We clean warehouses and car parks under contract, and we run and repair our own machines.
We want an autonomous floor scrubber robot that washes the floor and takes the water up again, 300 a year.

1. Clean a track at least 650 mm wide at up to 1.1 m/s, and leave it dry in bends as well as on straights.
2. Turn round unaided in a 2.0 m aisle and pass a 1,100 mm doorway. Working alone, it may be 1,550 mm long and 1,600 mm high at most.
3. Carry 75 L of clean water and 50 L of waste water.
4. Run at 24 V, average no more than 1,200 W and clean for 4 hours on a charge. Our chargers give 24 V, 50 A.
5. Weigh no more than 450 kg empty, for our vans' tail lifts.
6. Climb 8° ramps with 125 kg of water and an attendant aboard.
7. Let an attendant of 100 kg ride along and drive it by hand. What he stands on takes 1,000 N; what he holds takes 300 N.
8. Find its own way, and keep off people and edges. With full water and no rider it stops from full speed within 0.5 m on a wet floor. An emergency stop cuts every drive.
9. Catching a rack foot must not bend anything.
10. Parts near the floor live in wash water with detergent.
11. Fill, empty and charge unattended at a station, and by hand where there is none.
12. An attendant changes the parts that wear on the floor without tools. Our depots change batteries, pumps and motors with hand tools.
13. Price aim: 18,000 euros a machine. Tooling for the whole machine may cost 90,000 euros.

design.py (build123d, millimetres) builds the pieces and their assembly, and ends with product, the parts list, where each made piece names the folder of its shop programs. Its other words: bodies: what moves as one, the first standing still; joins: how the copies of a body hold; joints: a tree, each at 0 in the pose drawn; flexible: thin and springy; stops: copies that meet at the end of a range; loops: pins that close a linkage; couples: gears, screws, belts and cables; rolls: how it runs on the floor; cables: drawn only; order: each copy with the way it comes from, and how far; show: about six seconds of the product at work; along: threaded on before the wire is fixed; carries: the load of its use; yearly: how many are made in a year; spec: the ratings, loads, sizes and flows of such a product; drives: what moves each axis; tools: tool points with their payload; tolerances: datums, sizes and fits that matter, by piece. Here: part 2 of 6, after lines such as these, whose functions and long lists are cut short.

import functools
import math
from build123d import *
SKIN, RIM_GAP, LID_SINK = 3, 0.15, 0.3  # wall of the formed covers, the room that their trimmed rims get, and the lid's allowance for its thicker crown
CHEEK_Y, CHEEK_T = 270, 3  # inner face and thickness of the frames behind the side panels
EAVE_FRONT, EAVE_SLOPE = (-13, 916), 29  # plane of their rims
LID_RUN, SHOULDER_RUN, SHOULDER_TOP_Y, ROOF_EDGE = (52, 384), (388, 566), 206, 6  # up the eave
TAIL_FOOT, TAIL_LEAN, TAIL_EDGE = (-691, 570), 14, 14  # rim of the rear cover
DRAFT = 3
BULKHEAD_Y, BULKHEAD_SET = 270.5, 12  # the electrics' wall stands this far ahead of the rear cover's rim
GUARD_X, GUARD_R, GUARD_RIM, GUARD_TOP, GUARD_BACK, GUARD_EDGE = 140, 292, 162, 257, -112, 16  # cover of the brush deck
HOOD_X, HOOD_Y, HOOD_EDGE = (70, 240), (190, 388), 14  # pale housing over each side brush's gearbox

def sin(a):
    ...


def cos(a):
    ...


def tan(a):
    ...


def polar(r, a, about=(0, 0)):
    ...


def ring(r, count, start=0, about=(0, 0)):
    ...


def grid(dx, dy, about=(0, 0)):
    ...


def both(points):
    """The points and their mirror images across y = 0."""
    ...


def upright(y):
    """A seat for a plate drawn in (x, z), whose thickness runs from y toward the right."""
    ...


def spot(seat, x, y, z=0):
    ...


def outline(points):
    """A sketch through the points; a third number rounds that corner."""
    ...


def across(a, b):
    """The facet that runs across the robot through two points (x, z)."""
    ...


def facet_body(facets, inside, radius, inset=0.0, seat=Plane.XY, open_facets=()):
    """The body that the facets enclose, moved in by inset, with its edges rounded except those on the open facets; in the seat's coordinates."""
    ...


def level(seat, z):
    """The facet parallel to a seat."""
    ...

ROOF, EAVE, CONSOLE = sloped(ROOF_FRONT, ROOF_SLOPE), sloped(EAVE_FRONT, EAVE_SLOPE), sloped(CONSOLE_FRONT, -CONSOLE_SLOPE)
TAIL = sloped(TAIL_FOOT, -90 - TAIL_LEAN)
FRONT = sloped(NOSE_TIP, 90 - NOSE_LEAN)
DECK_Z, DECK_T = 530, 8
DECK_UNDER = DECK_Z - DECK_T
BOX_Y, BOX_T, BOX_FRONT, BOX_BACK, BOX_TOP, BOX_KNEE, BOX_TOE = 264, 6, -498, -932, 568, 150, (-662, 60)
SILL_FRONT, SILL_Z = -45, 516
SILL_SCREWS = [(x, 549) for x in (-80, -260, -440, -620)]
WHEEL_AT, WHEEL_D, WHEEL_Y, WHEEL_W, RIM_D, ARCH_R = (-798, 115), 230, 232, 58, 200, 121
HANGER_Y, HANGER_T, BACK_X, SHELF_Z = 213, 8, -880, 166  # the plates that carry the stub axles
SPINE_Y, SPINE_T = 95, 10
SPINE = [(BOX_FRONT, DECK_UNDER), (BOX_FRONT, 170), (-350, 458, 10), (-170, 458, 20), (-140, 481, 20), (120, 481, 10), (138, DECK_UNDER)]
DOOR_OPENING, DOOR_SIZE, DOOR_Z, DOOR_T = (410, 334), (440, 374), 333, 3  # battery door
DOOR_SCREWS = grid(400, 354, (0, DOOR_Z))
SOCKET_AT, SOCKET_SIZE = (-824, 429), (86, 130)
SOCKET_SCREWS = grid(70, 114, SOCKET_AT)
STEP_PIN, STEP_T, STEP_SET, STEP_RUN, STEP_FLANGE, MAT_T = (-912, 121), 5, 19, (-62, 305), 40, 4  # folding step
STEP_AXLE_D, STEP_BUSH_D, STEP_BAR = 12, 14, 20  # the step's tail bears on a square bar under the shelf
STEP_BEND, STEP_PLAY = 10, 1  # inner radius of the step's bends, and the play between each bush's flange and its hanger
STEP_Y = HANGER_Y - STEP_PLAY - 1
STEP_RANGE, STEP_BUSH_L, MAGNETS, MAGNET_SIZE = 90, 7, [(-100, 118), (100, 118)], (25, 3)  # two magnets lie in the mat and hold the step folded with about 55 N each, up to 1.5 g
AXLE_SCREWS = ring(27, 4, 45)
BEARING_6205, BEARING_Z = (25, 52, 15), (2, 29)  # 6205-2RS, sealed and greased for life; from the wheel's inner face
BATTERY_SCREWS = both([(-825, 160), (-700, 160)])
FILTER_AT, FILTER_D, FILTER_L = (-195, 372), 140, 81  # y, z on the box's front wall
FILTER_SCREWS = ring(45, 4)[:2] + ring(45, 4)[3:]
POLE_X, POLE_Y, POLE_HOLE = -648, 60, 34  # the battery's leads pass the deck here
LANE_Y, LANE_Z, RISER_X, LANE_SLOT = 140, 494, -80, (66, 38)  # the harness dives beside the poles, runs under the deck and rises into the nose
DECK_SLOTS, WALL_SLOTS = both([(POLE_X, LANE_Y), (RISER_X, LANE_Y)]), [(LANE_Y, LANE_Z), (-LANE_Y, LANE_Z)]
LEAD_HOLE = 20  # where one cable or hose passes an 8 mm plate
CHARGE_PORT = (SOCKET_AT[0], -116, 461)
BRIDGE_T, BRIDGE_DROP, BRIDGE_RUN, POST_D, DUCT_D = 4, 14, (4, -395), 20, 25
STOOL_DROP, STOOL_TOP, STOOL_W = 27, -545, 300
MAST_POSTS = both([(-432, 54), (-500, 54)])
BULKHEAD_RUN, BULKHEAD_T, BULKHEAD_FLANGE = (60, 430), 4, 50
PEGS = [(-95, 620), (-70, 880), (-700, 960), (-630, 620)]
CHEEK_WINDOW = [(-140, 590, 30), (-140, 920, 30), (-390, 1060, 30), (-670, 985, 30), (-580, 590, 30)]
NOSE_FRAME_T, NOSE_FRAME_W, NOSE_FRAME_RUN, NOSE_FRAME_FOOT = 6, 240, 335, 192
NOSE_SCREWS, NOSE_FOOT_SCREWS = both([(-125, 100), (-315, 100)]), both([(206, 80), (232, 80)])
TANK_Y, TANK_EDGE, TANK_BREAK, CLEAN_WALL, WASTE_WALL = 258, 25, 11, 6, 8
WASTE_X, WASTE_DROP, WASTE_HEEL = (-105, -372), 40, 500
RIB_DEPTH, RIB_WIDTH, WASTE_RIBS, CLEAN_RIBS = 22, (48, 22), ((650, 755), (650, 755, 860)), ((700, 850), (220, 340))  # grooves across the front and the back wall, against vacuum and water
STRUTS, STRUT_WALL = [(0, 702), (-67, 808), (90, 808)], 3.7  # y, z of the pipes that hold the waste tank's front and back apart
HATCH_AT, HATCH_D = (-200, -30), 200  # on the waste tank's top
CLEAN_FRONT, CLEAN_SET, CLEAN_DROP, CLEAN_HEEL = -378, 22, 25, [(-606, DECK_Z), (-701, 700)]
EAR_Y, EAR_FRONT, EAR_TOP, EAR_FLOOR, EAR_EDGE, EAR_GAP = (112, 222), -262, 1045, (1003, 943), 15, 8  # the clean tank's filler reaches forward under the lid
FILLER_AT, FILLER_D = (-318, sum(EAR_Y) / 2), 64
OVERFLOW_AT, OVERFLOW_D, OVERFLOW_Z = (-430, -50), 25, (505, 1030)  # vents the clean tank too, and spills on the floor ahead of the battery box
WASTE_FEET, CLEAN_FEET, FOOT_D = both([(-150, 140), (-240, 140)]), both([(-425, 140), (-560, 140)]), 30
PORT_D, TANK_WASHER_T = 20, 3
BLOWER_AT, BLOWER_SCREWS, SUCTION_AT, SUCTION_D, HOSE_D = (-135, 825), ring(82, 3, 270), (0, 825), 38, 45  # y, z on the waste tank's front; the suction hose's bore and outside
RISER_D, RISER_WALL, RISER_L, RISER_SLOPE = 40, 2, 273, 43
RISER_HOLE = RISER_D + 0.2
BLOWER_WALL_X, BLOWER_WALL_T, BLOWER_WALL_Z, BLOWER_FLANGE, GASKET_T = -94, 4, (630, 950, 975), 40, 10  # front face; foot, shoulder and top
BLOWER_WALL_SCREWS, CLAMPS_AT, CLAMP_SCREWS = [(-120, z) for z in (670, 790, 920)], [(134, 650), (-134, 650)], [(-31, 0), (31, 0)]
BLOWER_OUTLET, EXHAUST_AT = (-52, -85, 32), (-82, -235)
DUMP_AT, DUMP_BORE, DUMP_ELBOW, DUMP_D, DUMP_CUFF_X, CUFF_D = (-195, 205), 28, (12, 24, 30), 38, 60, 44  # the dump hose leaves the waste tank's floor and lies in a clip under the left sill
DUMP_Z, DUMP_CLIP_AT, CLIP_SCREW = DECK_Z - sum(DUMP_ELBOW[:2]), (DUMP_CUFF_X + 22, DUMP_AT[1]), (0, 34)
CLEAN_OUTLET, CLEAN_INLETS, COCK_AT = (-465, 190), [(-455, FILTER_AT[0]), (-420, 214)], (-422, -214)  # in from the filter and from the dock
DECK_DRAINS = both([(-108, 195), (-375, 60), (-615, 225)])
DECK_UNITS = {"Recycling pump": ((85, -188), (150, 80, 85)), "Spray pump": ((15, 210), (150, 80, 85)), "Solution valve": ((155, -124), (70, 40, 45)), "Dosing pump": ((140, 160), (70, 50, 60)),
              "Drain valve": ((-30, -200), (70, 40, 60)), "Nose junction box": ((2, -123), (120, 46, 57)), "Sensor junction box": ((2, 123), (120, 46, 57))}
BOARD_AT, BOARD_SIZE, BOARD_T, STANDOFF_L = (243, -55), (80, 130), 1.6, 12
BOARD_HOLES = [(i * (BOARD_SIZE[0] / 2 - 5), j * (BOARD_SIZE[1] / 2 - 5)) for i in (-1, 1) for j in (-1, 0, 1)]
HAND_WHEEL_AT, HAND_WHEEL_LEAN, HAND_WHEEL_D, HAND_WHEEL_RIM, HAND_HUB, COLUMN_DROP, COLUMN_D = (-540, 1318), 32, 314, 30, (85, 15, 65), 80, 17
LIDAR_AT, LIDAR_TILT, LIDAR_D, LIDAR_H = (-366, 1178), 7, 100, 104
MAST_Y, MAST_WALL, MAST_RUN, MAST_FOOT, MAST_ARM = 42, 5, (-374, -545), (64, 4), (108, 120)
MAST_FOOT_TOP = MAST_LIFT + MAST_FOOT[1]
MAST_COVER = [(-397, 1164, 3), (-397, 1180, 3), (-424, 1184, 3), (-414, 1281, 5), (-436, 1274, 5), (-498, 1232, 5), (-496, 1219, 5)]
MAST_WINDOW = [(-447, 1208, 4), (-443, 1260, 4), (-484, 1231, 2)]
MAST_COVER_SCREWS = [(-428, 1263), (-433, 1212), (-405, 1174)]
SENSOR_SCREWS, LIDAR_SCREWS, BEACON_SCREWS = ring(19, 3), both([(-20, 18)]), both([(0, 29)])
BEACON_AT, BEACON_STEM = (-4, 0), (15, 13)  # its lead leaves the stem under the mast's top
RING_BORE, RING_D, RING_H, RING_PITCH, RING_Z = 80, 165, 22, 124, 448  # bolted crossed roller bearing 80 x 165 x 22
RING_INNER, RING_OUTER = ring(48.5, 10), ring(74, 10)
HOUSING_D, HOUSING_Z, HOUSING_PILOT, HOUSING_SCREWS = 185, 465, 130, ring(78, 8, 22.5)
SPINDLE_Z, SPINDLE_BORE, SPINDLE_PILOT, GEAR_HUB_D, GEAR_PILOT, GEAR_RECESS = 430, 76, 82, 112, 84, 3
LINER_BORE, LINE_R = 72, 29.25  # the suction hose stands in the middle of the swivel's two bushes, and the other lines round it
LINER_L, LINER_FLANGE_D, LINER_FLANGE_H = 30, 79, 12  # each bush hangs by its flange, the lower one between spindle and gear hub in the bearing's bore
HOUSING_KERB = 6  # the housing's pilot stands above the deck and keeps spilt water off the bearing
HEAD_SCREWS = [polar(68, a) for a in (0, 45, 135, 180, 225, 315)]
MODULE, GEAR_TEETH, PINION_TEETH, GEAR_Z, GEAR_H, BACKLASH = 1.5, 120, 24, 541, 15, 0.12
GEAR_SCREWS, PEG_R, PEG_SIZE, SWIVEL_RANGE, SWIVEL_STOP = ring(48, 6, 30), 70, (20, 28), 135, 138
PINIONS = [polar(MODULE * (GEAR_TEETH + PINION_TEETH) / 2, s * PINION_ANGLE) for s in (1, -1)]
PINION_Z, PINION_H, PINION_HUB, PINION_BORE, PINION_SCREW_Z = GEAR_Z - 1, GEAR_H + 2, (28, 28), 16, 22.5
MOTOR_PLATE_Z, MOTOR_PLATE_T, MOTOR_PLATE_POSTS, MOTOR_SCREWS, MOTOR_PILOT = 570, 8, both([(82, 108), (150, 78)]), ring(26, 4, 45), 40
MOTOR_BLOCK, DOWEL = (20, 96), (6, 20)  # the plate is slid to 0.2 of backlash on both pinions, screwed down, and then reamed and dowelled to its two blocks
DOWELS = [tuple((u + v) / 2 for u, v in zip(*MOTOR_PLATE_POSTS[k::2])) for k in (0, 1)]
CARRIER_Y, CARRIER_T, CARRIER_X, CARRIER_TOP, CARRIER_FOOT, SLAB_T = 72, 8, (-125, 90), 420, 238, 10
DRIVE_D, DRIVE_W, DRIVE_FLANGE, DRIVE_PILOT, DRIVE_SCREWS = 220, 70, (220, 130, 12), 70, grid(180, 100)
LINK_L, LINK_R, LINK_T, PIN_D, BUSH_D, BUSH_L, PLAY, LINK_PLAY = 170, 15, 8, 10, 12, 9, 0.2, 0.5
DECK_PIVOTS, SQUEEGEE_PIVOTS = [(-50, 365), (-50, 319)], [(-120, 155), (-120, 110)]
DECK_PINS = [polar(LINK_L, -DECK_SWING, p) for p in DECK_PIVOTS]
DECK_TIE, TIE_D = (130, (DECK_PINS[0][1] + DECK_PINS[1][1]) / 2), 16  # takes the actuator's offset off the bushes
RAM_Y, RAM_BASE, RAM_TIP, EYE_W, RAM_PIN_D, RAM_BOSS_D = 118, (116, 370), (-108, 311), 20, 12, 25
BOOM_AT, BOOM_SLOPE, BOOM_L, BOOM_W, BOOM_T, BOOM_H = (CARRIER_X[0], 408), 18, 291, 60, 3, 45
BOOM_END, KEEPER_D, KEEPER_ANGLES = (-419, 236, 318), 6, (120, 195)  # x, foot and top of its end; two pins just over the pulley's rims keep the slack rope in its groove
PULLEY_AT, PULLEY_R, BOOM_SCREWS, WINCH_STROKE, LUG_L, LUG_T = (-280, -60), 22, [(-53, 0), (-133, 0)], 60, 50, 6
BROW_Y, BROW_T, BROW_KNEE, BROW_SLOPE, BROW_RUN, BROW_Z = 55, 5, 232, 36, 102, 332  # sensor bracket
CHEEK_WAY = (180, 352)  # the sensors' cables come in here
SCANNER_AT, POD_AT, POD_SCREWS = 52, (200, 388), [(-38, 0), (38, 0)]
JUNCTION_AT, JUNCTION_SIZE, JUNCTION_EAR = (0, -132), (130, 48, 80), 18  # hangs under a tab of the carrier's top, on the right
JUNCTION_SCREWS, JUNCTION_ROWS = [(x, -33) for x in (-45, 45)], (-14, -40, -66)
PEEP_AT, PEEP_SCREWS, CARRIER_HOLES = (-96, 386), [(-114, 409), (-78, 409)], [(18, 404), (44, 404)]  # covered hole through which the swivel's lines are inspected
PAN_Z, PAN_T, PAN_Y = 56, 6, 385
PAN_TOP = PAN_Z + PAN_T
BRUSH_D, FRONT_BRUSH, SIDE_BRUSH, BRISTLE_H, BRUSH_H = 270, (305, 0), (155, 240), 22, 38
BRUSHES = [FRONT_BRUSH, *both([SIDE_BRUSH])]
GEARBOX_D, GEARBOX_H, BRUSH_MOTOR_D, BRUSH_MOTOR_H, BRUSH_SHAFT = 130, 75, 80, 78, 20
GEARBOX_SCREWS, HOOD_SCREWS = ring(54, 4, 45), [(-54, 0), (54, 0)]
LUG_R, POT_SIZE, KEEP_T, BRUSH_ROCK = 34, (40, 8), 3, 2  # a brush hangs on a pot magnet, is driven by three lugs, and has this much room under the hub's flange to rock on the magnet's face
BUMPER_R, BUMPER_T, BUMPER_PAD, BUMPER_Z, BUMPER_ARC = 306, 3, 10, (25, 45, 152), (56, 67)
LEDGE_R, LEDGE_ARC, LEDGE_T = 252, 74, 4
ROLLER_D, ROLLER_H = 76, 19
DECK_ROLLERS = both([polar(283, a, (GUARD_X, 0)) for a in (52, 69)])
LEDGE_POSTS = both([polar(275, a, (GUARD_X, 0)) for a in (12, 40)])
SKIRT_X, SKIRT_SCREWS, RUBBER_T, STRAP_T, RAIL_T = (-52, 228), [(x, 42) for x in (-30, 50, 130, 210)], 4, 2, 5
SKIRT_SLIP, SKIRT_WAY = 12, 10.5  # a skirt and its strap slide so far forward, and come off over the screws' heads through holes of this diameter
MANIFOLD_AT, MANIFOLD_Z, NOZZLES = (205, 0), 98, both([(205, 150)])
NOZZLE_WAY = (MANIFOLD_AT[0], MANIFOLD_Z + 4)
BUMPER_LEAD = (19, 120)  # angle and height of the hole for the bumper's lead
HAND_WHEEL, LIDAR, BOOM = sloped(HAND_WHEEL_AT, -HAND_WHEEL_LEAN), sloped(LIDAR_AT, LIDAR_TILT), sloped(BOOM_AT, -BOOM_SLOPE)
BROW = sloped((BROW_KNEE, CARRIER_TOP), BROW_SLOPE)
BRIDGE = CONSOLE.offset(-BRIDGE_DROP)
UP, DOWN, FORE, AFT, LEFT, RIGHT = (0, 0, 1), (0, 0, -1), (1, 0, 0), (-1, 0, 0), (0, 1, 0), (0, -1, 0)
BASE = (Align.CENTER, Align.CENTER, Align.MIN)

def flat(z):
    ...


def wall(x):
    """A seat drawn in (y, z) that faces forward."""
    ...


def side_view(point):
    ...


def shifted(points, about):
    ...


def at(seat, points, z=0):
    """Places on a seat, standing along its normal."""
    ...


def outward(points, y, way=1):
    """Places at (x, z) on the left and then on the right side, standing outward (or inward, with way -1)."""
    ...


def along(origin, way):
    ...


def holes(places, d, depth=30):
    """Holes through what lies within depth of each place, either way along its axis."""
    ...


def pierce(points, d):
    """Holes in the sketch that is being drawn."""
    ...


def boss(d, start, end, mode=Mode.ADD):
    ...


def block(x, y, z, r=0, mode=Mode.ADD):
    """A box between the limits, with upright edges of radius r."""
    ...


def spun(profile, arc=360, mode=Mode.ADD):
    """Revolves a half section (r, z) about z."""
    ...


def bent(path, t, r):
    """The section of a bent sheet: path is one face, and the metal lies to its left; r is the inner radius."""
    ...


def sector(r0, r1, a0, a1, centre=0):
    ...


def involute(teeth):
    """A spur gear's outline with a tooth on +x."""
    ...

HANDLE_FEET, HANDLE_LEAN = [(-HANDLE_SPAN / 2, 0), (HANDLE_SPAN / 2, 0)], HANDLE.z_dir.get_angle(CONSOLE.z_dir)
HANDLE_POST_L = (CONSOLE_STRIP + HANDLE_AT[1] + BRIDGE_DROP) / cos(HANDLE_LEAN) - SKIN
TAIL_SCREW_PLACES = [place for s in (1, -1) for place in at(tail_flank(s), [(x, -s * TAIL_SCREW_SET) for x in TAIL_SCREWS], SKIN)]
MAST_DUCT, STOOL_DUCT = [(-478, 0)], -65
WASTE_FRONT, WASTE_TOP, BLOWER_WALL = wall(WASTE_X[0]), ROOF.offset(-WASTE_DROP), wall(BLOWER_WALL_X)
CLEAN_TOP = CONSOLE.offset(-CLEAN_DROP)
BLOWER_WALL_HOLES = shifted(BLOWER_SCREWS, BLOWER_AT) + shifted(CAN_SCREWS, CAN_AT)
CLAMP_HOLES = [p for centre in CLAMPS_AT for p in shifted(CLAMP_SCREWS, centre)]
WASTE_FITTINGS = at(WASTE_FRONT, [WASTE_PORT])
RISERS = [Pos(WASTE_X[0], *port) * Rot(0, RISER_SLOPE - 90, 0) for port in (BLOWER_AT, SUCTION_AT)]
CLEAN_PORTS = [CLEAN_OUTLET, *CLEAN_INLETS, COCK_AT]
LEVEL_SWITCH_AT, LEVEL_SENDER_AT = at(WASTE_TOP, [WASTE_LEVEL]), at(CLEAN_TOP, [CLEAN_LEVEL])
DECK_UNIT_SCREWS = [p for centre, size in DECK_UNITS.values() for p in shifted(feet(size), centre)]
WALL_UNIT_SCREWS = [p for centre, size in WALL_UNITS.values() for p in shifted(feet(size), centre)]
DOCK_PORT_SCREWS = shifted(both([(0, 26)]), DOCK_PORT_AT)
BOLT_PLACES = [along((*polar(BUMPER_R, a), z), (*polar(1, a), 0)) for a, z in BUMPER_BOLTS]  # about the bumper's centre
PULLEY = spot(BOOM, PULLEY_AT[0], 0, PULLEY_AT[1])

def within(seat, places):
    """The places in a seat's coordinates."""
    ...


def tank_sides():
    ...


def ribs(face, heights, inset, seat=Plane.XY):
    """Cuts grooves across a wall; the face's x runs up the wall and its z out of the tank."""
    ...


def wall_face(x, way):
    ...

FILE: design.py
@functools.cache
def waste_tank_body(inset=0.0):
    """In the roof's coordinates, so that the hatch's hole lies along z; the tank stands on its heel while that is cut."""
    facets = [*tank_sides(), *(level(Plane.YZ, x) for x in WASTE_X), level(WASTE_TOP, 0), level(ROOF, -WASTE_HEEL)]
    notch = [level(Plane.ZX, EAR_Y[0] - EAR_GAP), level(Plane.YZ, EAR_FRONT + EAR_GAP), across((EAR_FRONT, EAR_FLOOR[0] - EAR_GAP), (CLEAN_FRONT, EAR_FLOOR[1] - EAR_GAP))]
    beyond = [level(Plane.ZX, TANK_Y + 20), level(Plane.YZ, WASTE_X[1] - 20), level(ROOF, 0)]
    with BuildPart() as body:
        add(facet_body(facets, (-200, 0, 700), TANK_EDGE, inset, ROOF))
        add(facet_body(notch, (*FILLER_AT, EAR_TOP), EAR_EDGE, -inset, ROOF, beyond), mode=Mode.SUBTRACT)
        fillet(body.edges(Select.NEW), TANK_BREAK - inset)
        for x, way, heights in zip(WASTE_X, (FORE, AFT), WASTE_RIBS):
            ribs(wall_face(x, way), heights, inset, ROOF)
    return body.part


def make_waste_tank():
    with BuildPart() as tank:
        add(waste_tank_body())
        add(waste_tank_body(WASTE_WALL), mode=Mode.SUBTRACT)
        holes(at(flat(-WASTE_DROP), [HATCH_AT]), HATCH_D, 10)
        holes(within(ROOF, WASTE_FITTINGS + LEVEL_SWITCH_AT), PORT_D, 10)
        holes(within(ROOF, at(flat(DECK_Z), [DUMP_AT])), DUMP_BORE, 10)
        holes(within(ROOF, RISERS), RISER_HOLE, 36)
        holes(within(ROOF, [place for x in WASTE_X for place in at(wall(x), STRUTS)]), RISER_HOLE, 10)
    return tank.part


def make_riser():
    """A pipe welded into the waste tank's front, flush outside."""
    with BuildPart() as riser:
        with BuildSketch(flat(-RISER_D)):
            Circle(RISER_D / 2)
            Circle(RISER_D / 2 - RISER_WALL, mode=Mode.SUBTRACT)
        extrude(amount=RISER_L + RISER_D)
        split(bisect_by=Plane((0, 0, 0), z_dir=(-sin(RISER_SLOPE), 0, cos(RISER_SLOPE))))
    return riser.part


@functools.cache
def clean_tank_body(inset=0.0):
    facets = [*tank_sides(), level(Plane.YZ, CLEAN_FRONT), across(*CLEAN_HEEL), level(TAIL, -CLEAN_SET), level(CLEAN_TOP, 0)]
    ear = [*(level(Plane.ZX, y) for y in EAR_Y), level(Plane.YZ, EAR_FRONT), level(Plane.XY, EAR_TOP), across((EAR_FRONT, EAR_FLOOR[0]), (CLEAN_FRONT, EAR_FLOOR[1]))]
    with BuildPart() as body:
        add(facet_body(facets, (-500, 0, 700), TANK_EDGE, inset))
        add(facet_body(ear, (*FILLER_AT, EAR_FLOOR[0]), EAR_EDGE, inset, open_facets=[level(Plane.YZ, CLEAN_FRONT - 20)]))
        front = body.faces().filter_by(Plane.YZ).filter_by(lambda face: face.inner_wires())[0]
        fillet(front.inner_wires()[0].edges(), EAR_GAP + inset)
        ribs(wall_face(CLEAN_FRONT, FORE), CLEAN_RIBS[0], inset)
        ribs(TAIL.offset(-CLEAN_SET), CLEAN_RIBS[1], inset)
    return body.part


def make_clean_tank():  # 75 L at 15 under the overflow
    with BuildPart() as tank:
        add(clean_tank_body())
        add(clean_tank_body(CLEAN_WALL), mode=Mode.SUBTRACT)
        holes(at(flat(EAR_TOP), [FILLER_AT]), FILLER_D, 8)
        holes(at(flat(DECK_Z), CLEAN_PORTS) + LEVEL_SENDER_AT, PORT_D, 8)
        holes(at(flat(DECK_Z), [OVERFLOW_AT]), OVERFLOW_D + 0.2, 8)
    return tank.part


def make_blower_wall():
    """Carries the blower, the detergent and the harness's clamps, and keeps spilt water off them; slots in the cheeks let it be set 7 off the tank."""
    x, (foot, shoulder, top) = BLOWER_WALL_X - BLOWER_FLANGE, BLOWER_WALL_Z
    with BuildPart() as plate:
        with BuildSketch(flat(foot)):
            add(bent([(x, -CHEEK_Y), (BLOWER_WALL_X, -CHEEK_Y), (BLOWER_WALL_X, CHEEK_Y), (x, CHEEK_Y)], BLOWER_WALL_T, BLOWER_WALL_T))
        extrude(amount=shoulder - foot)
        extrude(BLOWER_WALL * outline([(s * y, z) for s in (1, -1) for y, z in [(250, shoulder), (225, top)][::s]]), BLOWER_WALL_T, dir=AFT)
        with BuildSketch(BLOWER_WALL):
            with Locations((SUCTION_AT[0], SUCTION_AT[1] - 20)):
                RectangleRounded(60, 96, 10)
            with Locations(BLOWER_AT):
                Circle(SUCTION_D / 2)
        extrude(amount=-BLOWER_WALL_T, mode=Mode.SUBTRACT)
        holes(at(BLOWER_WALL, BLOWER_WALL_HOLES + CLAMP_HOLES) + outward(BLOWER_WALL_SCREWS, CHEEK_Y), 5, 6)
    return plate.part


def make_blower_gasket():  # closed-cell EPDM foam between the blower's wall and the tank, squeezed by 30 %
    with BuildPart() as gasket:
        with BuildSketch():
            Circle(44)
            Circle(30, mode=Mode.SUBTRACT)
        extrude(amount=GASKET_T)
    return gasket.part


# ================================================================ Frame


def make_box_side(socket=False):
    with BuildPart() as side:
        with BuildSketch():
            add(outline([(BOX_BACK, BOX_TOP, 5), (BOX_BACK, BOX_TOE[1]), BOX_TOE, (BOX_FRONT, BOX_KNEE, 10), (BOX_FRONT, SILL_Z, 10), (SILL_FRONT, SILL_Z, 5), (SILL_FRONT, BOX_TOP, 5)]))
            pierce([WHEEL_AT], 2 * ARCH_R)
            with Locations(WHEEL_AT):
                Rectangle(2 * ARCH_R, ARCH_R, align=(Align.CENTER, Align.MAX), mode=Mode.SUBTRACT)
            pierce(SILL_SCREWS, 6)
            if socket:
                with Locations(SOCKET_AT):
                    RectangleRounded(SOCKET_SIZE[0] - 32, SOCKET_SIZE[1] - 32, 5, mode=Mode.SUBTRACT)
                pierce(SOCKET_SCREWS, 5)
        extrude(amount=BOX_T)
    return side.part


def make_front_wall():
    with BuildPart() as front:
        with BuildSketch(upright(BOX_Y)):
            add(bent([BOX_TOE, (BOX_FRONT, BOX_KNEE), (BOX_FRONT, DECK_UNDER)], BOX_T, BOX_T))
        extrude(amount=2 * BOX_Y)
        holes(at(wall(BOX_FRONT), shifted(FILTER_SCREWS, FILTER_AT)), 6.6)
        with BuildSketch(wall(BOX_FRONT)), Locations(*WALL_SLOTS):
            SlotOverall(*LANE_SLOT)
        extrude(amount=-BOX_T, mode=Mode.SUBTRACT)
    return front.part


def make_back_wall():
    y, low = HANGER_Y + HANGER_T, DOOR_Z - DOOR_SIZE[1] / 2
    with BuildPart() as back:
        with BuildSketch():
            add(outline([(s * u, v) for s in (1, -1) for u, v in [(y + 7, low), (y + 7, 245), (BOX_Y, 245), (BOX_Y, DECK_UNDER)][::s]]))
            with Locations((0, SHELF_Z + DOOR_OPENING[1] / 2)):
                RectangleRounded(*DOOR_OPENING, 4, mode=Mode.SUBTRACT)
            pierce(DOOR_SCREWS, 6)
        extrude(amount=BOX_T)
    return back.part


def make_battery_door():
    with BuildPart() as door:
        with BuildSketch():
            with Locations((0, DOOR_Z)):
                RectangleRounded(*DOOR_SIZE, 8)
            pierce(DOOR_SCREWS, 7)
            with Locations((0, DOOR_Z + 135)), GridLocations(70, 0, 5, 1):
                SlotOverall(50, 8, mode=Mode.SUBTRACT)
        extrude(amount=DOOR_T)
    return door.part


def make_axle_hanger():
    x, lug = BOX_FRONT - BOX_T, STEP_PIN[1] + STEP_SET
    with BuildPart() as hanger:
        with BuildSketch():
            add(outline([(BACK_X, DECK_UNDER), (BACK_X, lug), (BOX_BACK + 2, lug, 8), (BOX_BACK + 2, 102, 8), (-860, 72, 10), (-660, 72, 10), (x, SHELF_Z - BOX_T), (x, DECK_UNDER)]))
            pierce([WHEEL_AT], 35.3)
            pierce(shifted(AXLE_SCREWS, WHEEL_AT), 8)
            pierce([STEP_PIN], STEP_AXLE_D + PLAY)
            pierce([CHARGE_PORT[::2]], LEAD_HOLE)
        extrude(amount=HANGER_T)
    return hanger.part


def make_battery_shelf():
    with BuildPart() as shelf:
        with BuildSketch():
            with Locations((BACK_X, 0)):
                Rectangle(BOX_FRONT - BOX_T - BACK_X, 2 * HANGER_Y, align=(Align.MIN, Align.CENTER))
            pierce(BATTERY_SCREWS, 10)
        extrude(amount=BOX_T)
    return shelf.part


def make_deck_plate():
    half = [(BOX_BACK, BOX_Y), (SILL_FRONT, BOX_Y), (120, BOX_Y - 6, 20), (260, 158, 10)]
    with BuildPart() as deck:
        with BuildSketch():
            add(outline(half + [(p[0], -p[1], *p[2:]) for p in half[::-1]]))
            pierce([(0, 0)], HOUSING_PILOT + 0.4)
            pierce(HOUSING_SCREWS, 9)
            pierce(NOSE_FOOT_SCREWS, 7)
            pierce([EXHAUST_AT], SUCTION_D + 4)
            pierce(WASTE_FEET + CLEAN_FEET, FOOT_D + 3)
            pierce(DECK_UNIT_SCREWS + DOCK_PORT_SCREWS + shifted([CLIP_SCREW], DUMP_CLIP_AT), 5)
            pierce([CLEAN_OUTLET, CLEAN_INLETS[1], OVERFLOW_AT], 34)
            pierce(DECK_DRAINS, 12)
            for a, b, width in ((CLEAN_INLETS[0], COCK_AT, 46), (DUMP_AT, (DUMP_AT[0] + 40, DUMP_AT[1]), 62)):
                SlotCenterPoint((Vector(a) + Vector(b)) / 2, b, width, mode=Mode.SUBTRACT)
            pierce(both([(POLE_X, POLE_Y)]), POLE_HOLE)
            pierce([DECK_UNITS["Drain valve"][0]], 22)
            with Locations(*DECK_SLOTS):
                SlotOverall(*LANE_SLOT, rotation=90, mode=Mode.SUBTRACT)
        extrude(amount=DECK_T)
    return deck.part


def make_spine():
    with BuildPart() as spine:
        with BuildSketch():
            add(outline(SPINE))
        extrude(amount=SPINE_T)
    return spine.part


def make_step():  # drawn folded, about its pin
    y = STEP_Y
    with BuildPart() as step:
        with BuildSketch(flat(STEP_RUN[0])):
            add(bent([(STEP_SET - STEP_FLANGE, -y), (STEP_SET, -y), (STEP_SET, y), (STEP_SET - STEP_FLANGE, y)], STEP_T, STEP_BEND))
        extrude(amount=STEP_RUN[1] - STEP_RUN[0])
        holes(outward([(0, 0)], y), STEP_BUSH_D, 8)
    return step.part


def make_step_axle():
    length = 2 * (HANGER_Y + HANGER_T)
    with BuildPart() as axle:
        Cylinder(STEP_AXLE_D / 2, length, align=BASE)
        holes([Location(), Pos(0, 0, length)], 6, 16)
    return axle.part


def make_step_bar():
    with BuildPart() as bar:
        Box(STEP_BAR, STEP_BAR, 2 * HANGER_Y, align=BASE)
    return bar.part


def make_step_mat():
    with BuildPart() as mat:
        with BuildSketch():
            RectangleRounded(380, STEP_RUN[1] - 20, 15)
            pierce(MAGNETS, MAGNET_SIZE[0] + 1)
        extrude(amount=MAT_T)
    return mat.part


STUB_END = WHEEL_Y - HANGER_Y + BEARING_Z[1] + BEARING_6205[2] - 0.5
STUB_AXLE = [(0, -10), (34.5, -10), (35, -9.5), (35, 0), (17.5, 0), (17.5, HANGER_T), (16, HANGER_T + 1.5), (16, WHEEL_Y - HANGER_Y + BEARING_Z[0]), (12.5, WHEEL_Y - HANGER_Y + BEARING_Z[0]), (12.5, STUB_END - 1), (11.5, STUB_END), (0, STUB_END)]


def make_stub_axle():  # journals for 6205 bearings
    with BuildPart() as axle:
        spun(STUB_AXLE)
        holes(at(flat(STUB_END), [(0, 0)]), 10, 26)
        holes(at(Plane.XY, AXLE_SCREWS), 9)
    return axle.part


SEAT_R, SEAT_Z = BEARING_6205[1] / 2 - 0.01, (BEARING_Z[0] + BEARING_6205[2], BEARING_Z[1])  # N7 seats for the turning outer rings
WHEEL_CENTRE = [(SEAT_R + 1, 0), (RIM_D / 2 - 1, 0), (RIM_D / 2, 1), (RIM_D / 2, WHEEL_W - 1), (RIM_D / 2 - 1, WHEEL_W), (88, WHEEL_W), (80, WHEEL_W - 5), (40, WHEEL_W - 8), (SEAT_R + 1, WHEEL_W - 8),
                (SEAT_R, WHEEL_W - 9), (SEAT_R, SEAT_Z[1]), (23, SEAT_Z[1]), (23, SEAT_Z[0]), (SEAT_R, SEAT_Z[0]), (SEAT_R, 1)]


def make_wheel_centre():
    with BuildPart() as centre:
        spun(WHEEL_CENTRE)
    return centre.part


# ================================================================ Upper frame


def make_cheek():
    foot = DECK_Z + 2
    points = [(SILL_FRONT, foot, 5), (SILL_FRONT, EAVE_FRONT[1], 5), *(side_view(spot(EAVE, x, 0, -LID_SINK - RIM_GAP)) for x in (-LID_RUN[0] - 2, -418)), side_view(spot(CONSOLE, -10, 0, -8)),
              side_view(spot(CONSOLE, -412, 0, -8)), side_view(spot(TAIL, (foot - TAIL_FOOT[1]) / cos(TAIL_LEAN), 0, -3))]
    with BuildPart() as cheek:
        with BuildSketch():
            add(outline(points))
            add(outline(CHEEK_WINDOW), mode=Mode.SUBTRACT)
            pierce(SILL_SCREWS, 7.5)
            pierce(PEGS, RUBBER_GROMMET_HOLE)
            with Locations(*BLOWER_WALL_SCREWS):
                SlotOverall(14, 6, mode=Mode.SUBTRACT)
        extrude(amount=CHEEK_T)
    return cheek.part


def make_bridge():
    with BuildPart() as bridge:
        with BuildSketch():
            with Locations((sum(BRIDGE_RUN) / 2, 0)):
                Rectangle(BRIDGE_RUN[0] - BRIDGE_RUN[1], 2 * CHEEK_Y)
            with Locations((-300, 0)):
                RectangleRounded(110, 380, 20, mode=Mode.SUBTRACT)
        extrude(amount=BRIDGE_T)
    return bridge.part


def make_mast_stool():
    """A ridge welded on the bridge along its toe and its heel; in the roof's coordinates."""
    o, n = ROOF.to_local_coords(BRIDGE.origin), ROOF.to_local_coords(ROOF.origin + BRIDGE.z_dir)
    x, z = STOOL_TOP + BRIDGE_T, -STOOL_DROP - BRIDGE_T
    toe, heel = o.X - n.Z * (z - o.Z) / n.X, o.Z - n.X * (x - o.X) / n.Z
    with BuildPart() as stool:
        with BuildSketch(upright(STOOL_W / 2)):
            add(bent([(toe, -STOOL_DROP), (STOOL_TOP, -STOOL_DROP), (STOOL_TOP, heel)], BRIDGE_T, BRIDGE_T))
        extrude(amount=STOOL_W)
        holes(at(flat(-STOOL_DROP), MAST_DUCT) + at(wall(STOOL_TOP), [(0, STOOL_DUCT)]), DUCT_D, 8)
    return stool.part


def make_post(length, thread=6, d=POST_D):
    with BuildPart() as post:
        Cylinder(d / 2, length, align=BASE)
        holes(at(flat(length), [(0, 0)]), thread, 18 if length > 40 else length)
    return post.part


def make_handle_post():
    """Leads the grab handle's load past the console into the bridge."""
    with BuildPart() as post:
        boss(POST_D, (0, 0, -POST_D), (0, 0, HANDLE_POST_L))
        split(bisect_by=Plane((0, 0, 0), z_dir=(0, -sin(HANDLE_LEAN), cos(HANDLE_LEAN))))
        holes(at(flat(HANDLE_POST_L), [(0, 0)]), 6, 18)
    return post.part


def make_bulkhead():
    """In the rear cover's coordinates; the electrics are screwed to it."""
    y, z = BULKHEAD_Y - BULKHEAD_FLANGE * sin(DRAFT), BULKHEAD_FLANGE * cos(DRAFT) - BULKHEAD_SET
    with BuildPart() as bulkhead:
        with BuildSketch(wall(BULKHEAD_RUN[0])):
            add(bent([(-y, z), (-BULKHEAD_Y, -BULKHEAD_SET), (BULKHEAD_Y, -BULKHEAD_SET), (y, z)], BULKHEAD_T, BULKHEAD_T))
        extrude(amount=BULKHEAD_RUN[1] - BULKHEAD_RUN[0])
        holes(within(TAIL, TAIL_SCREW_PLACES), 4, 10)
        holes(at(flat(-BULKHEAD_SET), WALL_UNIT_SCREWS), 4, 8)
        holes(at(flat(-BULKHEAD_SET), shifted(BOARD_HOLES, BOARD_AT)), 4.2, 8)
    return bulkhead.part


def make_nose_frame():
    a, b = spot(FRONT, -NOSE_FRAME_RUN, 0, -SKIN), spot(FRONT, 0, 0, -SKIN)
    heel = a + (b - a) * ((a.Z - DECK_Z) / (a.Z - b.Z))
    with BuildPart() as frame:
        with BuildSketch(upright(NOSE_FRAME_W / 2)):
            add(bent([(NOSE_FRAME_FOOT, DECK_Z), side_view(heel), side_view(a)], NOSE_FRAME_T, NOSE_FRAME_T))
        extrude(amount=NOSE_FRAME_W)
        extrude(FRONT * Pos(-200, 0) * outline([(x, y, 20) for x, y in grid(200, 120)[:2] + grid(200, 120)[:1:-1]]), 12, both=True, mode=Mode.SUBTRACT)
        holes(at(FRONT, NOSE_SCREWS), 6, 12)
        holes(at(flat(DECK_Z), NOSE_FOOT_SCREWS), 6, 8)
    return frame.part


# ================================================================ Mast


COLUMN = HAND_WHEEL.offset(-COLUMN_DROP)
MAST_BACK = -LIDAR_D / 2 - 4
MAST_KNEE = COLUMN.intersect(Axis(spot(LIDAR, 0, 0, MAST_ARM[1]), LIDAR.x_dir))
MAST_FRONT = [side_view(p) for p in (spot(ROOF, MAST_RUN[0], 0, MAST_FOOT_TOP), spot(LIDAR, 6, 0), spot(LIDAR, MAST_BACK, 0), spot(LIDAR, MAST_BACK, 0, MAST_ARM[0]))]
MAST_TOP = [side_view(p) for p in (spot(LIDAR, 32, 0, MAST_ARM[1]), MAST_KNEE, spot(COLUMN, -33, 0), spot(ROOF, MAST_RUN[1], 0, MAST_FOOT_TOP))]


def make_mast_side():
    with BuildPart() as side:
        with BuildSketch():
            add(outline([*MAST_FRONT, (*side_view(spot(LIDAR, 32, 0, MAST_ARM[0])), 3), MAST_TOP[0], (*MAST_TOP[1], 2 * MAST_WALL), (*MAST_TOP[2], 2), MAST_TOP[3]]))
            add(outline(MAST_WINDOW), mode=Mode.SUBTRACT)
            pierce(MAST_COVER_SCREWS, 5)
        extrude(amount=MAST_WALL)
    return side.part


def mast_strip(path):
    """A bent strip between the mast's sides; the slit that is left at the mast's back drains it."""
    extrude(upright(0) * bent(path, MAST_WALL, MAST_WALL), MAST_Y - MAST_WALL, both=True)


def short_of(end, before, by=2):
    return tuple(Vector(end) + (Vector(before) - Vector(end)).normalized() * by)[:2]


def make_mast_front():
    with BuildPart() as front:
        mast_strip([short_of(*MAST_FRONT[:2], 3), *MAST_FRONT[1:3], short_of(*MAST_FRONT[:1:-1], 4)])
        holes(at(LIDAR, LIDAR_SCREWS), 5.5, 6)
        holes(at(LIDAR, [(-36, 0)]), 14, 6)
    return front.part


def make_mast_top():
    with BuildPart() as top:
        mast_strip([*MAST_TOP[:2], short_of(*MAST_TOP[2:0:-1])])
        holes([Location(COLUMN)], COLUMN_D + 5, 6)
        holes(at(COLUMN, SENSOR_SCREWS), 5.5, 6)
        holes(at(LIDAR, [BEACON_AT], MAST_ARM[1]), BEACON_STEM[0] + 1, 6)
        holes(at(LIDAR, shifted(BEACON_SCREWS, BEACON_AT), MAST_ARM[1]), 5, 6)
    return top.part


def make_mast_foot(t, hole):
    """The steel foot, and the gasket under it."""
    front, back = MAST_POSTS[0][0] + 14, MAST_POSTS[2][0] - 14
    half = [(MAST_RUN[0], MAST_Y), (front, MAST_Y), (front, MAST_FOOT[0], 10), (back, MAST_FOOT[0], 10), (back, MAST_Y), (MAST_RUN[1], MAST_Y)]
    with BuildPart() as foot:
        with BuildSketch():
            add(outline(half + [(p[0], -p[1], *p[2:]) for p in half[::-1]]))
            with Locations((sum(MAST_RUN) / 2, 0)):
                RectangleRounded(MAST_RUN[0] - MAST_RUN[1] - 14, 62, 6, mode=Mode.SUBTRACT)
            pierce(MAST_POSTS, hole)
        extrude(amount=t)
    return foot.part


def make_mast_cover():
    with BuildPart() as cover:
        with BuildSketch():
            add(outline(MAST_COVER))
            pierce(MAST_COVER_SCREWS, 5.5)
        extrude(amount=1.5)
    return cover.part


# ================================================================ Swivel

HOUSING_H, KERB_TOP, RING_TOP = DECK_UNDER - HOUSING_Z, DECK_Z + HOUSING_KERB - HOUSING_Z, RING_Z + RING_H
SWIVEL_HOUSING = [(RING_D / 2 + 0.5, 0), (HOUSING_D / 2 - 1, 0), (HOUSING_D / 2, 1), (HOUSING_D / 2, HOUSING_H), (HOUSING_PILOT / 2, HOUSING_H), (HOUSING_PILOT / 2, KERB_TOP - 1), (HOUSING_PILOT / 2 - 1, KERB_TOP),
                  (GEAR_HUB_D / 2 + 2, KERB_TOP), (GEAR_HUB_D / 2 + 2, RING_TOP - HOUSING_Z + 2), (67, RING_TOP - HOUSING_Z + 2), (67, RING_TOP - HOUSING_Z), (RING_D / 2, RING_TOP - HOUSING_Z), (RING_D / 2, 0.5)]


def make_swivel_housing():
    with BuildPart() as housing:
        spun(SWIVEL_HOUSING)
        holes(at(flat(RING_TOP - HOUSING_Z), RING_OUTER), 5, 13)
        holes(at(flat(HOUSING_H), HOUSING_SCREWS), 8, 20)
    return housing.part


SPINDLE_SEAT, GEAR_HUB_H, RING_SEAT_R = RING_Z - SPINDLE_Z, GEAR_Z - RING_TOP, RING_BORE / 2 - 0.01
SPINDLE_TOP = SPINDLE_SEAT + 5
SPINDLE = [(SPINDLE_BORE / 2 + 0.5, -5), (SPINDLE_PILOT / 2 - 1, -5), (SPINDLE_PILOT / 2, -4), (SPINDLE_PILOT / 2, 0), (81, 0), (82, 1), (82, SPINDLE_SEAT - 3), (81, SPINDLE_SEAT - 2), (56, SPINDLE_SEAT - 2), (56, SPINDLE_SEAT),
           (RING_SEAT_R, SPINDLE_SEAT), (RING_SEAT_R, SPINDLE_TOP - 0.5), (RING_SEAT_R - 0.5, SPINDLE_TOP), (SPINDLE_BORE / 2, SPINDLE_TOP), (SPINDLE_BORE / 2, -4.5)]
GEAR_HUB = [(SPINDLE_BORE / 2, -4), (RING_SEAT_R - 0.5, -4), (RING_SEAT_R, -3.5), (RING_SEAT_R, 0), (GEAR_HUB_D / 2 - 1, 0), (GEAR_HUB_D / 2, 1), (GEAR_HUB_D / 2, GEAR_HUB_H - 1), (GEAR_HUB_D / 2 - 1, GEAR_HUB_H),
            (GEAR_PILOT / 2 - 0.04, GEAR_HUB_H), (GEAR_PILOT / 2 - 0.04, GEAR_HUB_H + 2), (GEAR_PILOT / 2 - 0.5, GEAR_HUB_H + 2.5), (SPINDLE_BORE / 2, GEAR_HUB_H + 2.5)]
SWIVEL_BUSH = [(LINER_BORE / 2, -LINER_L, 1), (SPINDLE_BORE / 2 - 0.5, -LINER_L), (SPINDLE_BORE / 2 + 0.045, 1 - LINER_L), (SPINDLE_BORE / 2 + 0.045, 0), (LINER_FLANGE_D / 2, 0),
               (LINER_FLANGE_D / 2, LINER_FLANGE_H), (LINER_BORE / 2, LINER_FLANGE_H, 3)]


def make_spindle():
    with BuildPart() as spindle:
        spun(SPINDLE)
        holes(at(Plane.XY, RING_INNER), 5.5)
        holes(at(Plane.XY, HEAD_SCREWS), 8)
    return spindle.part


def make_gear_hub():
    """Stands on the bearing's inner ring, whose screws draw it down onto the spindle."""
    with BuildPart() as hub:
        spun(GEAR_HUB)
        holes(at(Plane.XY, RING_INNER), 5, 14)
        holes(at(flat(GEAR_HUB_H), GEAR_SCREWS), 6, 14)
    return hub.part


def make_swivel_bush():
    """Keeps the lines off the steel at each end of the swivel's bore."""
    with BuildPart() as bush:
        spun(SWIVEL_BUSH)
    return bush.part


GEAR_R, PINION_R = MODULE * (GEAR_TEETH / 2 + 1), MODULE * (PINION_TEETH / 2 + 1)
GEAR_BLANK = [(GEAR_PILOT / 2 + 0.5, 0), (GEAR_R, 0), (GEAR_R, GEAR_H), (SPINDLE_BORE / 2, GEAR_H), (SPINDLE_BORE / 2, GEAR_RECESS), (GEAR_PILOT / 2, GEAR_RECESS), (GEAR_PILOT / 2, 0.5)]


def make_swivel_gear():
    with BuildPart() as gear:
        extrude(involute(GEAR_TEETH), GEAR_H, dir=UP)
        spun([(0, 0), *GEAR_BLANK[:1], *GEAR_BLANK[:2:-1], (0, GEAR_H)], mode=Mode.SUBTRACT)
        holes(at(Plane.XY, GEAR_SCREWS), 6.6)
        holes(at(Plane.XY, [(-PEG_R, 0)]), 10)
    return gear.part


PINION_BLANK = [(PINION_BORE / 2 + 0.5, 0), (PINION_R, 0), (PINION_R, PINION_H), (PINION_HUB[0] / 2, PINION_H), (PINION_HUB[0] / 2, PINION_HUB[1] - 0.5), (PINION_HUB[0] / 2 - 0.5, PINION_HUB[1]),
                (PINION_BORE / 2 + 0.5, PINION_HUB[1]), (PINION_BORE / 2, PINION_HUB[1] - 0.5), (PINION_BORE / 2, 0.5)]
PINION_KEY, HUB_KEY = (5, 10.3), (6, 12.8)  # DIN 6885 keyways: width, and floor from the axis


def make_pinion():
    with BuildPart() as pinion:
        extrude(involute(PINION_TEETH), PINION_H, dir=UP)
        spun([(0, PINION_H), *PINION_BLANK[3:6], (0, PINION_HUB[1])])
        spun([(0, 0), PINION_BLANK[0], *PINION_BLANK[:5:-1], (0, PINION_HUB[1])], mode=Mode.SUBTRACT)
        block((0, PINION_KEY[1]), (-PINION_KEY[0] / 2, PINION_KEY[0] / 2), (0, PINION_HUB[1]), mode=Mode.SUBTRACT)
        boss(5, (0, 0, PINION_SCREW_Z), (-PINION_R, 0, PINION_SCREW_Z), Mode.SUBTRACT)
    return pinion.part

def make_motor_plate():
    """Carries the steering motor and the angle sensor; its tongue's flanks are the swivel's hard stops."""
    a = 180 - SWIVEL_STOP
    flank = [polar(PEG_SIZE[0] / 2, a - 90, polar(r, a)) for r in (56, 80)]
    half = [flank[0], (*flank[1], 4), (flank[1][0], 127, 8), (168, 82, 10)]
    with BuildPart() as plate:
        with BuildSketch():
            add(outline(half + [(p[0], -p[1], *p[2:]) for p in half[::-1]]))
            pierce(MOTOR_PLATE_POSTS, 10)
            pierce(DOWELS, DOWEL[0])
            for centre in PINIONS:
                pierce([centre], MOTOR_PILOT + PLAY)
                pierce(shifted(MOTOR_SCREWS, centre), 6)
        extrude(amount=MOTOR_PLATE_T)
    return plate.part


def make_motor_block():
    """Lies along z, with y up; it is drilled after it is welded to the deck."""
    (w, length), h, pitch = MOTOR_BLOCK, MOTOR_PLATE_Z - DECK_Z, math.dist(*MOTOR_PLATE_POSTS[::2])
    with BuildPart() as bar:
        Box(w, h, length, align=BASE)
        holes([along((0, h / 2, (length + s * pitch) / 2), LEFT) for s in (1, -1)], 8, 20)
        holes([along((0, h / 2, length / 2), LEFT)], DOWEL[0], DOWEL[1] - MOTOR_PLATE_T + 3)
    return bar.part


# ================================================================ Head carrier


def make_carrier_top():
    u, v = JUNCTION_SIZE[0] / 2, JUNCTION_AT[1] - JUNCTION_SIZE[1] / 2 - JUNCTION_EAR - 2
    with BuildPart() as top:
        with BuildSketch():
            add(outline([(x, y, 12) for x, y in ((CARRIER_X[0], -88), (-u, -88), (-u, v), (u, v), (u, -88), (108, -88), (108, 88), (CARRIER_X[0], 88))]))
            pierce(shifted(JUNCTION_SCREWS, JUNCTION_AT), 6)
            pierce([(0, 0)], SPINDLE_PILOT + 0.4)
            pierce(RING_INNER, 9.5)
            pierce(HEAD_SCREWS, 9)
        extrude(amount=SLAB_T)
    return top.part


def make_carrier_side():
    back, front = CARRIER_X
    with BuildPart() as side:
        with BuildSketch():
            add(outline([(back, CARRIER_TOP), (front, CARRIER_TOP), (front, CARRIER_FOOT), (-84, CARRIER_FOOT, 15), (-100, 92, 15), (-140, 92, 15), (-140, 200, 20), (back, 250, 20)]))
            pierce([PEEP_AT], 28)
            pierce(PEEP_SCREWS, 5)
            pierce(CARRIER_HOLES, 6)
            pierce(DECK_PIVOTS + SQUEEGEE_PIVOTS, 8)
        extrude(amount=CARRIER_T)
    return side.part


def make_peep_cover():
    x, z = PEEP_AT
    with BuildPart() as cover:
        with BuildSketch():
            add(outline([(x - 26, z + 30, 3), (x + 26, z + 30, 3), (x + 26, z - 26, 24), (x - 26, z - 26, 24)]))
            pierce(PEEP_SCREWS, 5.5)
            pierce([PEEP_AT], 10)
        extrude(amount=1.5)
    return cover.part


def make_carrier_foot():
    with BuildPart() as foot:
        with BuildSketch():
            Rectangle(DRIVE_FLANGE[0], 2 * CARRIER_Y)
            pierce([(0, 0)], DRIVE_PILOT + 0.4)
            pierce(HEAD_SCREWS, 18)  # the driver's way to the spindle's screws
            pierce(DRIVE_SCREWS, 10)
        extrude(amount=SLAB_T)
    return foot.part


def make_carrier_back():
    with BuildPart() as back:
        with BuildSketch():
            with Locations((0, CARRIER_TOP)):
                Rectangle(2 * CARRIER_Y, 72, align=(Align.CENTER, Align.MAX))
        extrude(amount=CARRIER_T)
    return back.part


def make_boom_side():
    end, foot, top = BOOM_END
    head = [(*side_view(BOOM.to_local_coords(Vector(x, 0, z))), r) for x, z, r in ((PULLEY.X + 22, foot, 18), (end, foot, 3), (end, top, 3))]
    with BuildPart() as side:
        with BuildSketch():
            add(outline([(0, 0), (-BOOM_H * tan(BOOM_SLOPE), -BOOM_H), (PULLEY_AT[0] + 50, -BOOM_H, 15), *head, (-BOOM_L, 0)]))
            pierce([PULLEY_AT], PIN_D + 0.4)
        extrude(amount=BOOM_T)
    return side.part


def make_boom_top():
    with BuildPart() as top:
        with BuildSketch():
            with Locations((-BOOM_L / 2, 0)):
                Rectangle(BOOM_L - 2 * BOOM_T, BOOM_W - 2 * BOOM_T)
            pierce(BOOM_SCREWS, 7)
        extrude(amount=BOOM_T)
    return top.part


def make_boom_end():
    with BuildPart() as end:
        with BuildSketch(), Locations((0, sum(BOOM_END[1:]) / 2)):
            Rectangle(BOOM_W - 2 * BOOM_T, BOOM_END[2] - BOOM_END[1] - 2 * BOOM_T)
        extrude(amount=BOOM_T)
    return end.part


def make_rope_keeper():
    with BuildPart() as keeper:
        Cylinder(KEEPER_D / 2, BOOM_W - 2 * BOOM_T, align=BASE)
    return keeper.part


def make_sensor_brow():
    with BuildPart() as brow:
        with BuildSketch(upright(BROW_Y)):
            add(bent([side_view(spot(BROW, BROW_RUN, 0)), (BROW_KNEE, CARRIER_TOP), (CARRIER_X[1] - 6, CARRIER_TOP)], BROW_T, BROW_T))
        extrude(amount=2 * BROW_Y)
        holes(at(BROW, both([(SCANNER_AT, 16)])), 5.5, 6)
        holes(at(BROW, [(SCANNER_AT, 0)]), 12, 6)
    return brow.part


def make_sensor_cheek():
    with BuildPart() as cheek:
        with BuildSketch():
            add(outline([(146, CARRIER_TOP), (BROW_KNEE, CARRIER_TOP, 6), (*side_view(spot(BROW, BROW_RUN + 4, 0)), 6), (304, BROW_Z, 6), (160, BROW_Z, 6), (146, 350, 6)]))
            pierce(shifted(POD_SCREWS, POD_AT), 5)
            pierce([POD_AT], 12)
            pierce([CHEEK_WAY], LEAD_HOLE)
        extrude(amount=BROW_T)
    return cheek.part


def make_link():
    with BuildPart() as link:
        with BuildSketch():
            SlotCenterPoint((LINK_L / 2, 0), (LINK_L, 0), 2 * LINK_R)
            pierce([(0, 0)], BUSH_D)
            pierce([(LINK_L, 0)], 8)
        extrude(amount=LINK_T)
    return link.part


def make_rope_lug():
    with BuildPart() as lug:
        with BuildSketch():
            Circle(21)
            SlotCenterPoint((-LUG_L / 2, 0), (-LUG_L, 0), 24)
            pierce([(0, 0)], 25.3)
            pierce([(-LUG_L, 0)], 8)
        extrude(amount=LUG_T)
    return lug.part


def make_tube(d, t, length):
    with BuildPart() as tube:
        with BuildSketch():
            Circle(d / 2)
            Circle(d / 2 - t, mode=Mode.SUBTRACT)
        extrude(amount=length)
    return tube.part


# ================================================================ Brush deck


def make_brush_pan():
    arc = [polar(BUMPER_R, s * (BUMPER_ARC[1] + 1), (GUARD_X, 0)) for s in (1, -1)]
    half = [arc[0], (250, PAN_Y, 15), (38, PAN_Y), (38, 190, 10), (82, 152, 10), (82, 78, 8), (132, 72, 15)]
    with BuildPart() as pan:
        with BuildSketch():
            add(outline(half + [(p[0], -p[1], *p[2:]) for p in half[::-1]]))
            with BuildLine():
                ThreePointArc(arc[0], (GUARD_X + BUMPER_R, 0), arc[1])
                Line(arc[1], arc[0])
            make_face()
            pierce(BRUSHES, 50.4)
            pierce([p for centre in BRUSHES for p in shifted(GEARBOX_SCREWS, centre)], 9)
            pierce([MANIFOLD_AT, *NOZZLES], 12)
        extrude(amount=PAN_T)
    return pan.part


def make_deck_upright():
    with BuildPart() as plate:
        with BuildSketch():
            add(outline([(98, PAN_TOP), (228, PAN_TOP), (228, 120, 15), (142, 230, 30), (142, RAM_BASE[1] + 16, 15), (98, RAM_BASE[1] + 16, 15)]))
            pierce(DECK_PINS, BUSH_D)
            pierce([NOZZLE_WAY], LEAD_HOLE)
            pierce([DECK_TIE], 6)  # vents the tie
        extrude(amount=LINK_T)
    return plate.part


def make_bumper(r, t):
    """The steel band, and the safety bumper on it; the ends are cut up to clear the side brushes."""
    with BuildPart() as band:
        extrude(flat(BUMPER_Z[0]) * sector(r, r + t, -BUMPER_ARC[0], BUMPER_ARC[0]), BUMPER_Z[1] - BUMPER_Z[0], dir=UP)
        extrude(flat(BUMPER_Z[1]) * sector(r, r + t, -BUMPER_ARC[1], BUMPER_ARC[1]), BUMPER_Z[2] - BUMPER_Z[1], dir=UP)
        holes(BOLT_PLACES, 9, 16)
        if r == BUMPER_R:
            holes([along((*polar(r, BUMPER_LEAD[0]), BUMPER_LEAD[1]), (*polar(1, BUMPER_LEAD[0]), 0))], 8)
    return band.part


def make_bumper_ledge():
    with BuildPart() as ledge:
        with BuildSketch():
            add(sector(LEDGE_R, BUMPER_R + BUMPER_T, -LEDGE_ARC, LEDGE_ARC, GUARD_X))
            pierce(DECK_ROLLERS, 8)
            pierce(LEDGE_POSTS, 7.5)
        extrude(amount=LEDGE_T)
    return ledge.part


ROLLER = [(PIN_D / 2 + 0.15, 0), (ROLLER_D / 2, 0, 8), (ROLLER_D / 2, ROLLER_H, 8), (PIN_D / 2 + 0.15, ROLLER_H)]


def make_guard_roller():
    with BuildPart() as roller:
        spun(ROLLER)
    return roller.part


HUB_H, HUB_PILOT, HUB_FOOT = 14, 44, -8  # from the brush's top
BRUSH_HUB = [(BRUSH_SHAFT / 2, HUB_FOOT), (HUB_PILOT / 2 - 1, HUB_FOOT), (HUB_PILOT / 2, HUB_FOOT + 1), (HUB_PILOT / 2, BRUSH_ROCK), (44, BRUSH_ROCK), (44, HUB_H - 1), (43, HUB_H), (BRUSH_SHAFT / 2 + 0.5, HUB_H),
             (BRUSH_SHAFT / 2, HUB_H - 0.5)]
HUB_LUGS, KEEP_Z = ring(LUG_R, 3, 60), BRUSH_H + HUB_FOOT - POT_SIZE[1]


def make_brush_hub():
    with BuildPart() as hub:
        spun(BRUSH_HUB)
        block((0, HUB_KEY[1]), (-HUB_KEY[0] / 2, HUB_KEY[0] / 2), (HUB_FOOT, HUB_H), mode=Mode.SUBTRACT)
        holes(at(Plane.XY, HUB_LUGS), 8)
    return hub.part


def make_skirt_strip(points, t, d, neck=0):
    """Rail, rubber skirt and strap along the deck's side share their holes; a neck of that width makes them keyholes."""
    with BuildPart() as strip:
        with BuildSketch():
            add(outline(points))
            pierce(SKIRT_SCREWS, d)
            if neck:
                pierce(shifted(SKIRT_SCREWS, (-SKIRT_SLIP, 0)), SKIRT_WAY)
                with Locations(*shifted(SKIRT_SCREWS, (-SKIRT_SLIP / 2, 0))):
                    Rectangle(SKIRT_SLIP, neck, mode=Mode.SUBTRACT)
        extrude(amount=t)
    return strip.part


SKIRT_RAIL = [(SKIRT_X[0], 30, 3), (SKIRT_X[1], 30, 3), (SKIRT_X[1], PAN_Z), (SKIRT_X[0], PAN_Z, 3)]
SKIRT_RUBBER = [(SKIRT_X[0], 2, 3), (SKIRT_X[1], 2, 3), (SKIRT_X[1], PAN_TOP - 1, 3), (HOOD_X[0], PAN_TOP - 1), (HOOD_X[0] - 12, 51), (SKIRT_X[0], 51, 3)]
TONGUE = [(SIDE_BRUSH[0] + 8, 50, 3), (SIDE_BRUSH[0] + 8, 112, 4), (SIDE_BRUSH[0] - 8, 112, 4), (SIDE_BRUSH[0] - 8, 50, 3)]  # fends for the hood
SKIRT_STRAP = [(SKIRT_X[0], 34, 3), (SKIRT_X[1], 34, 3), (SKIRT_X[1], 50, 3), *TONGUE, (SKIRT_X[0], 50, 3)]
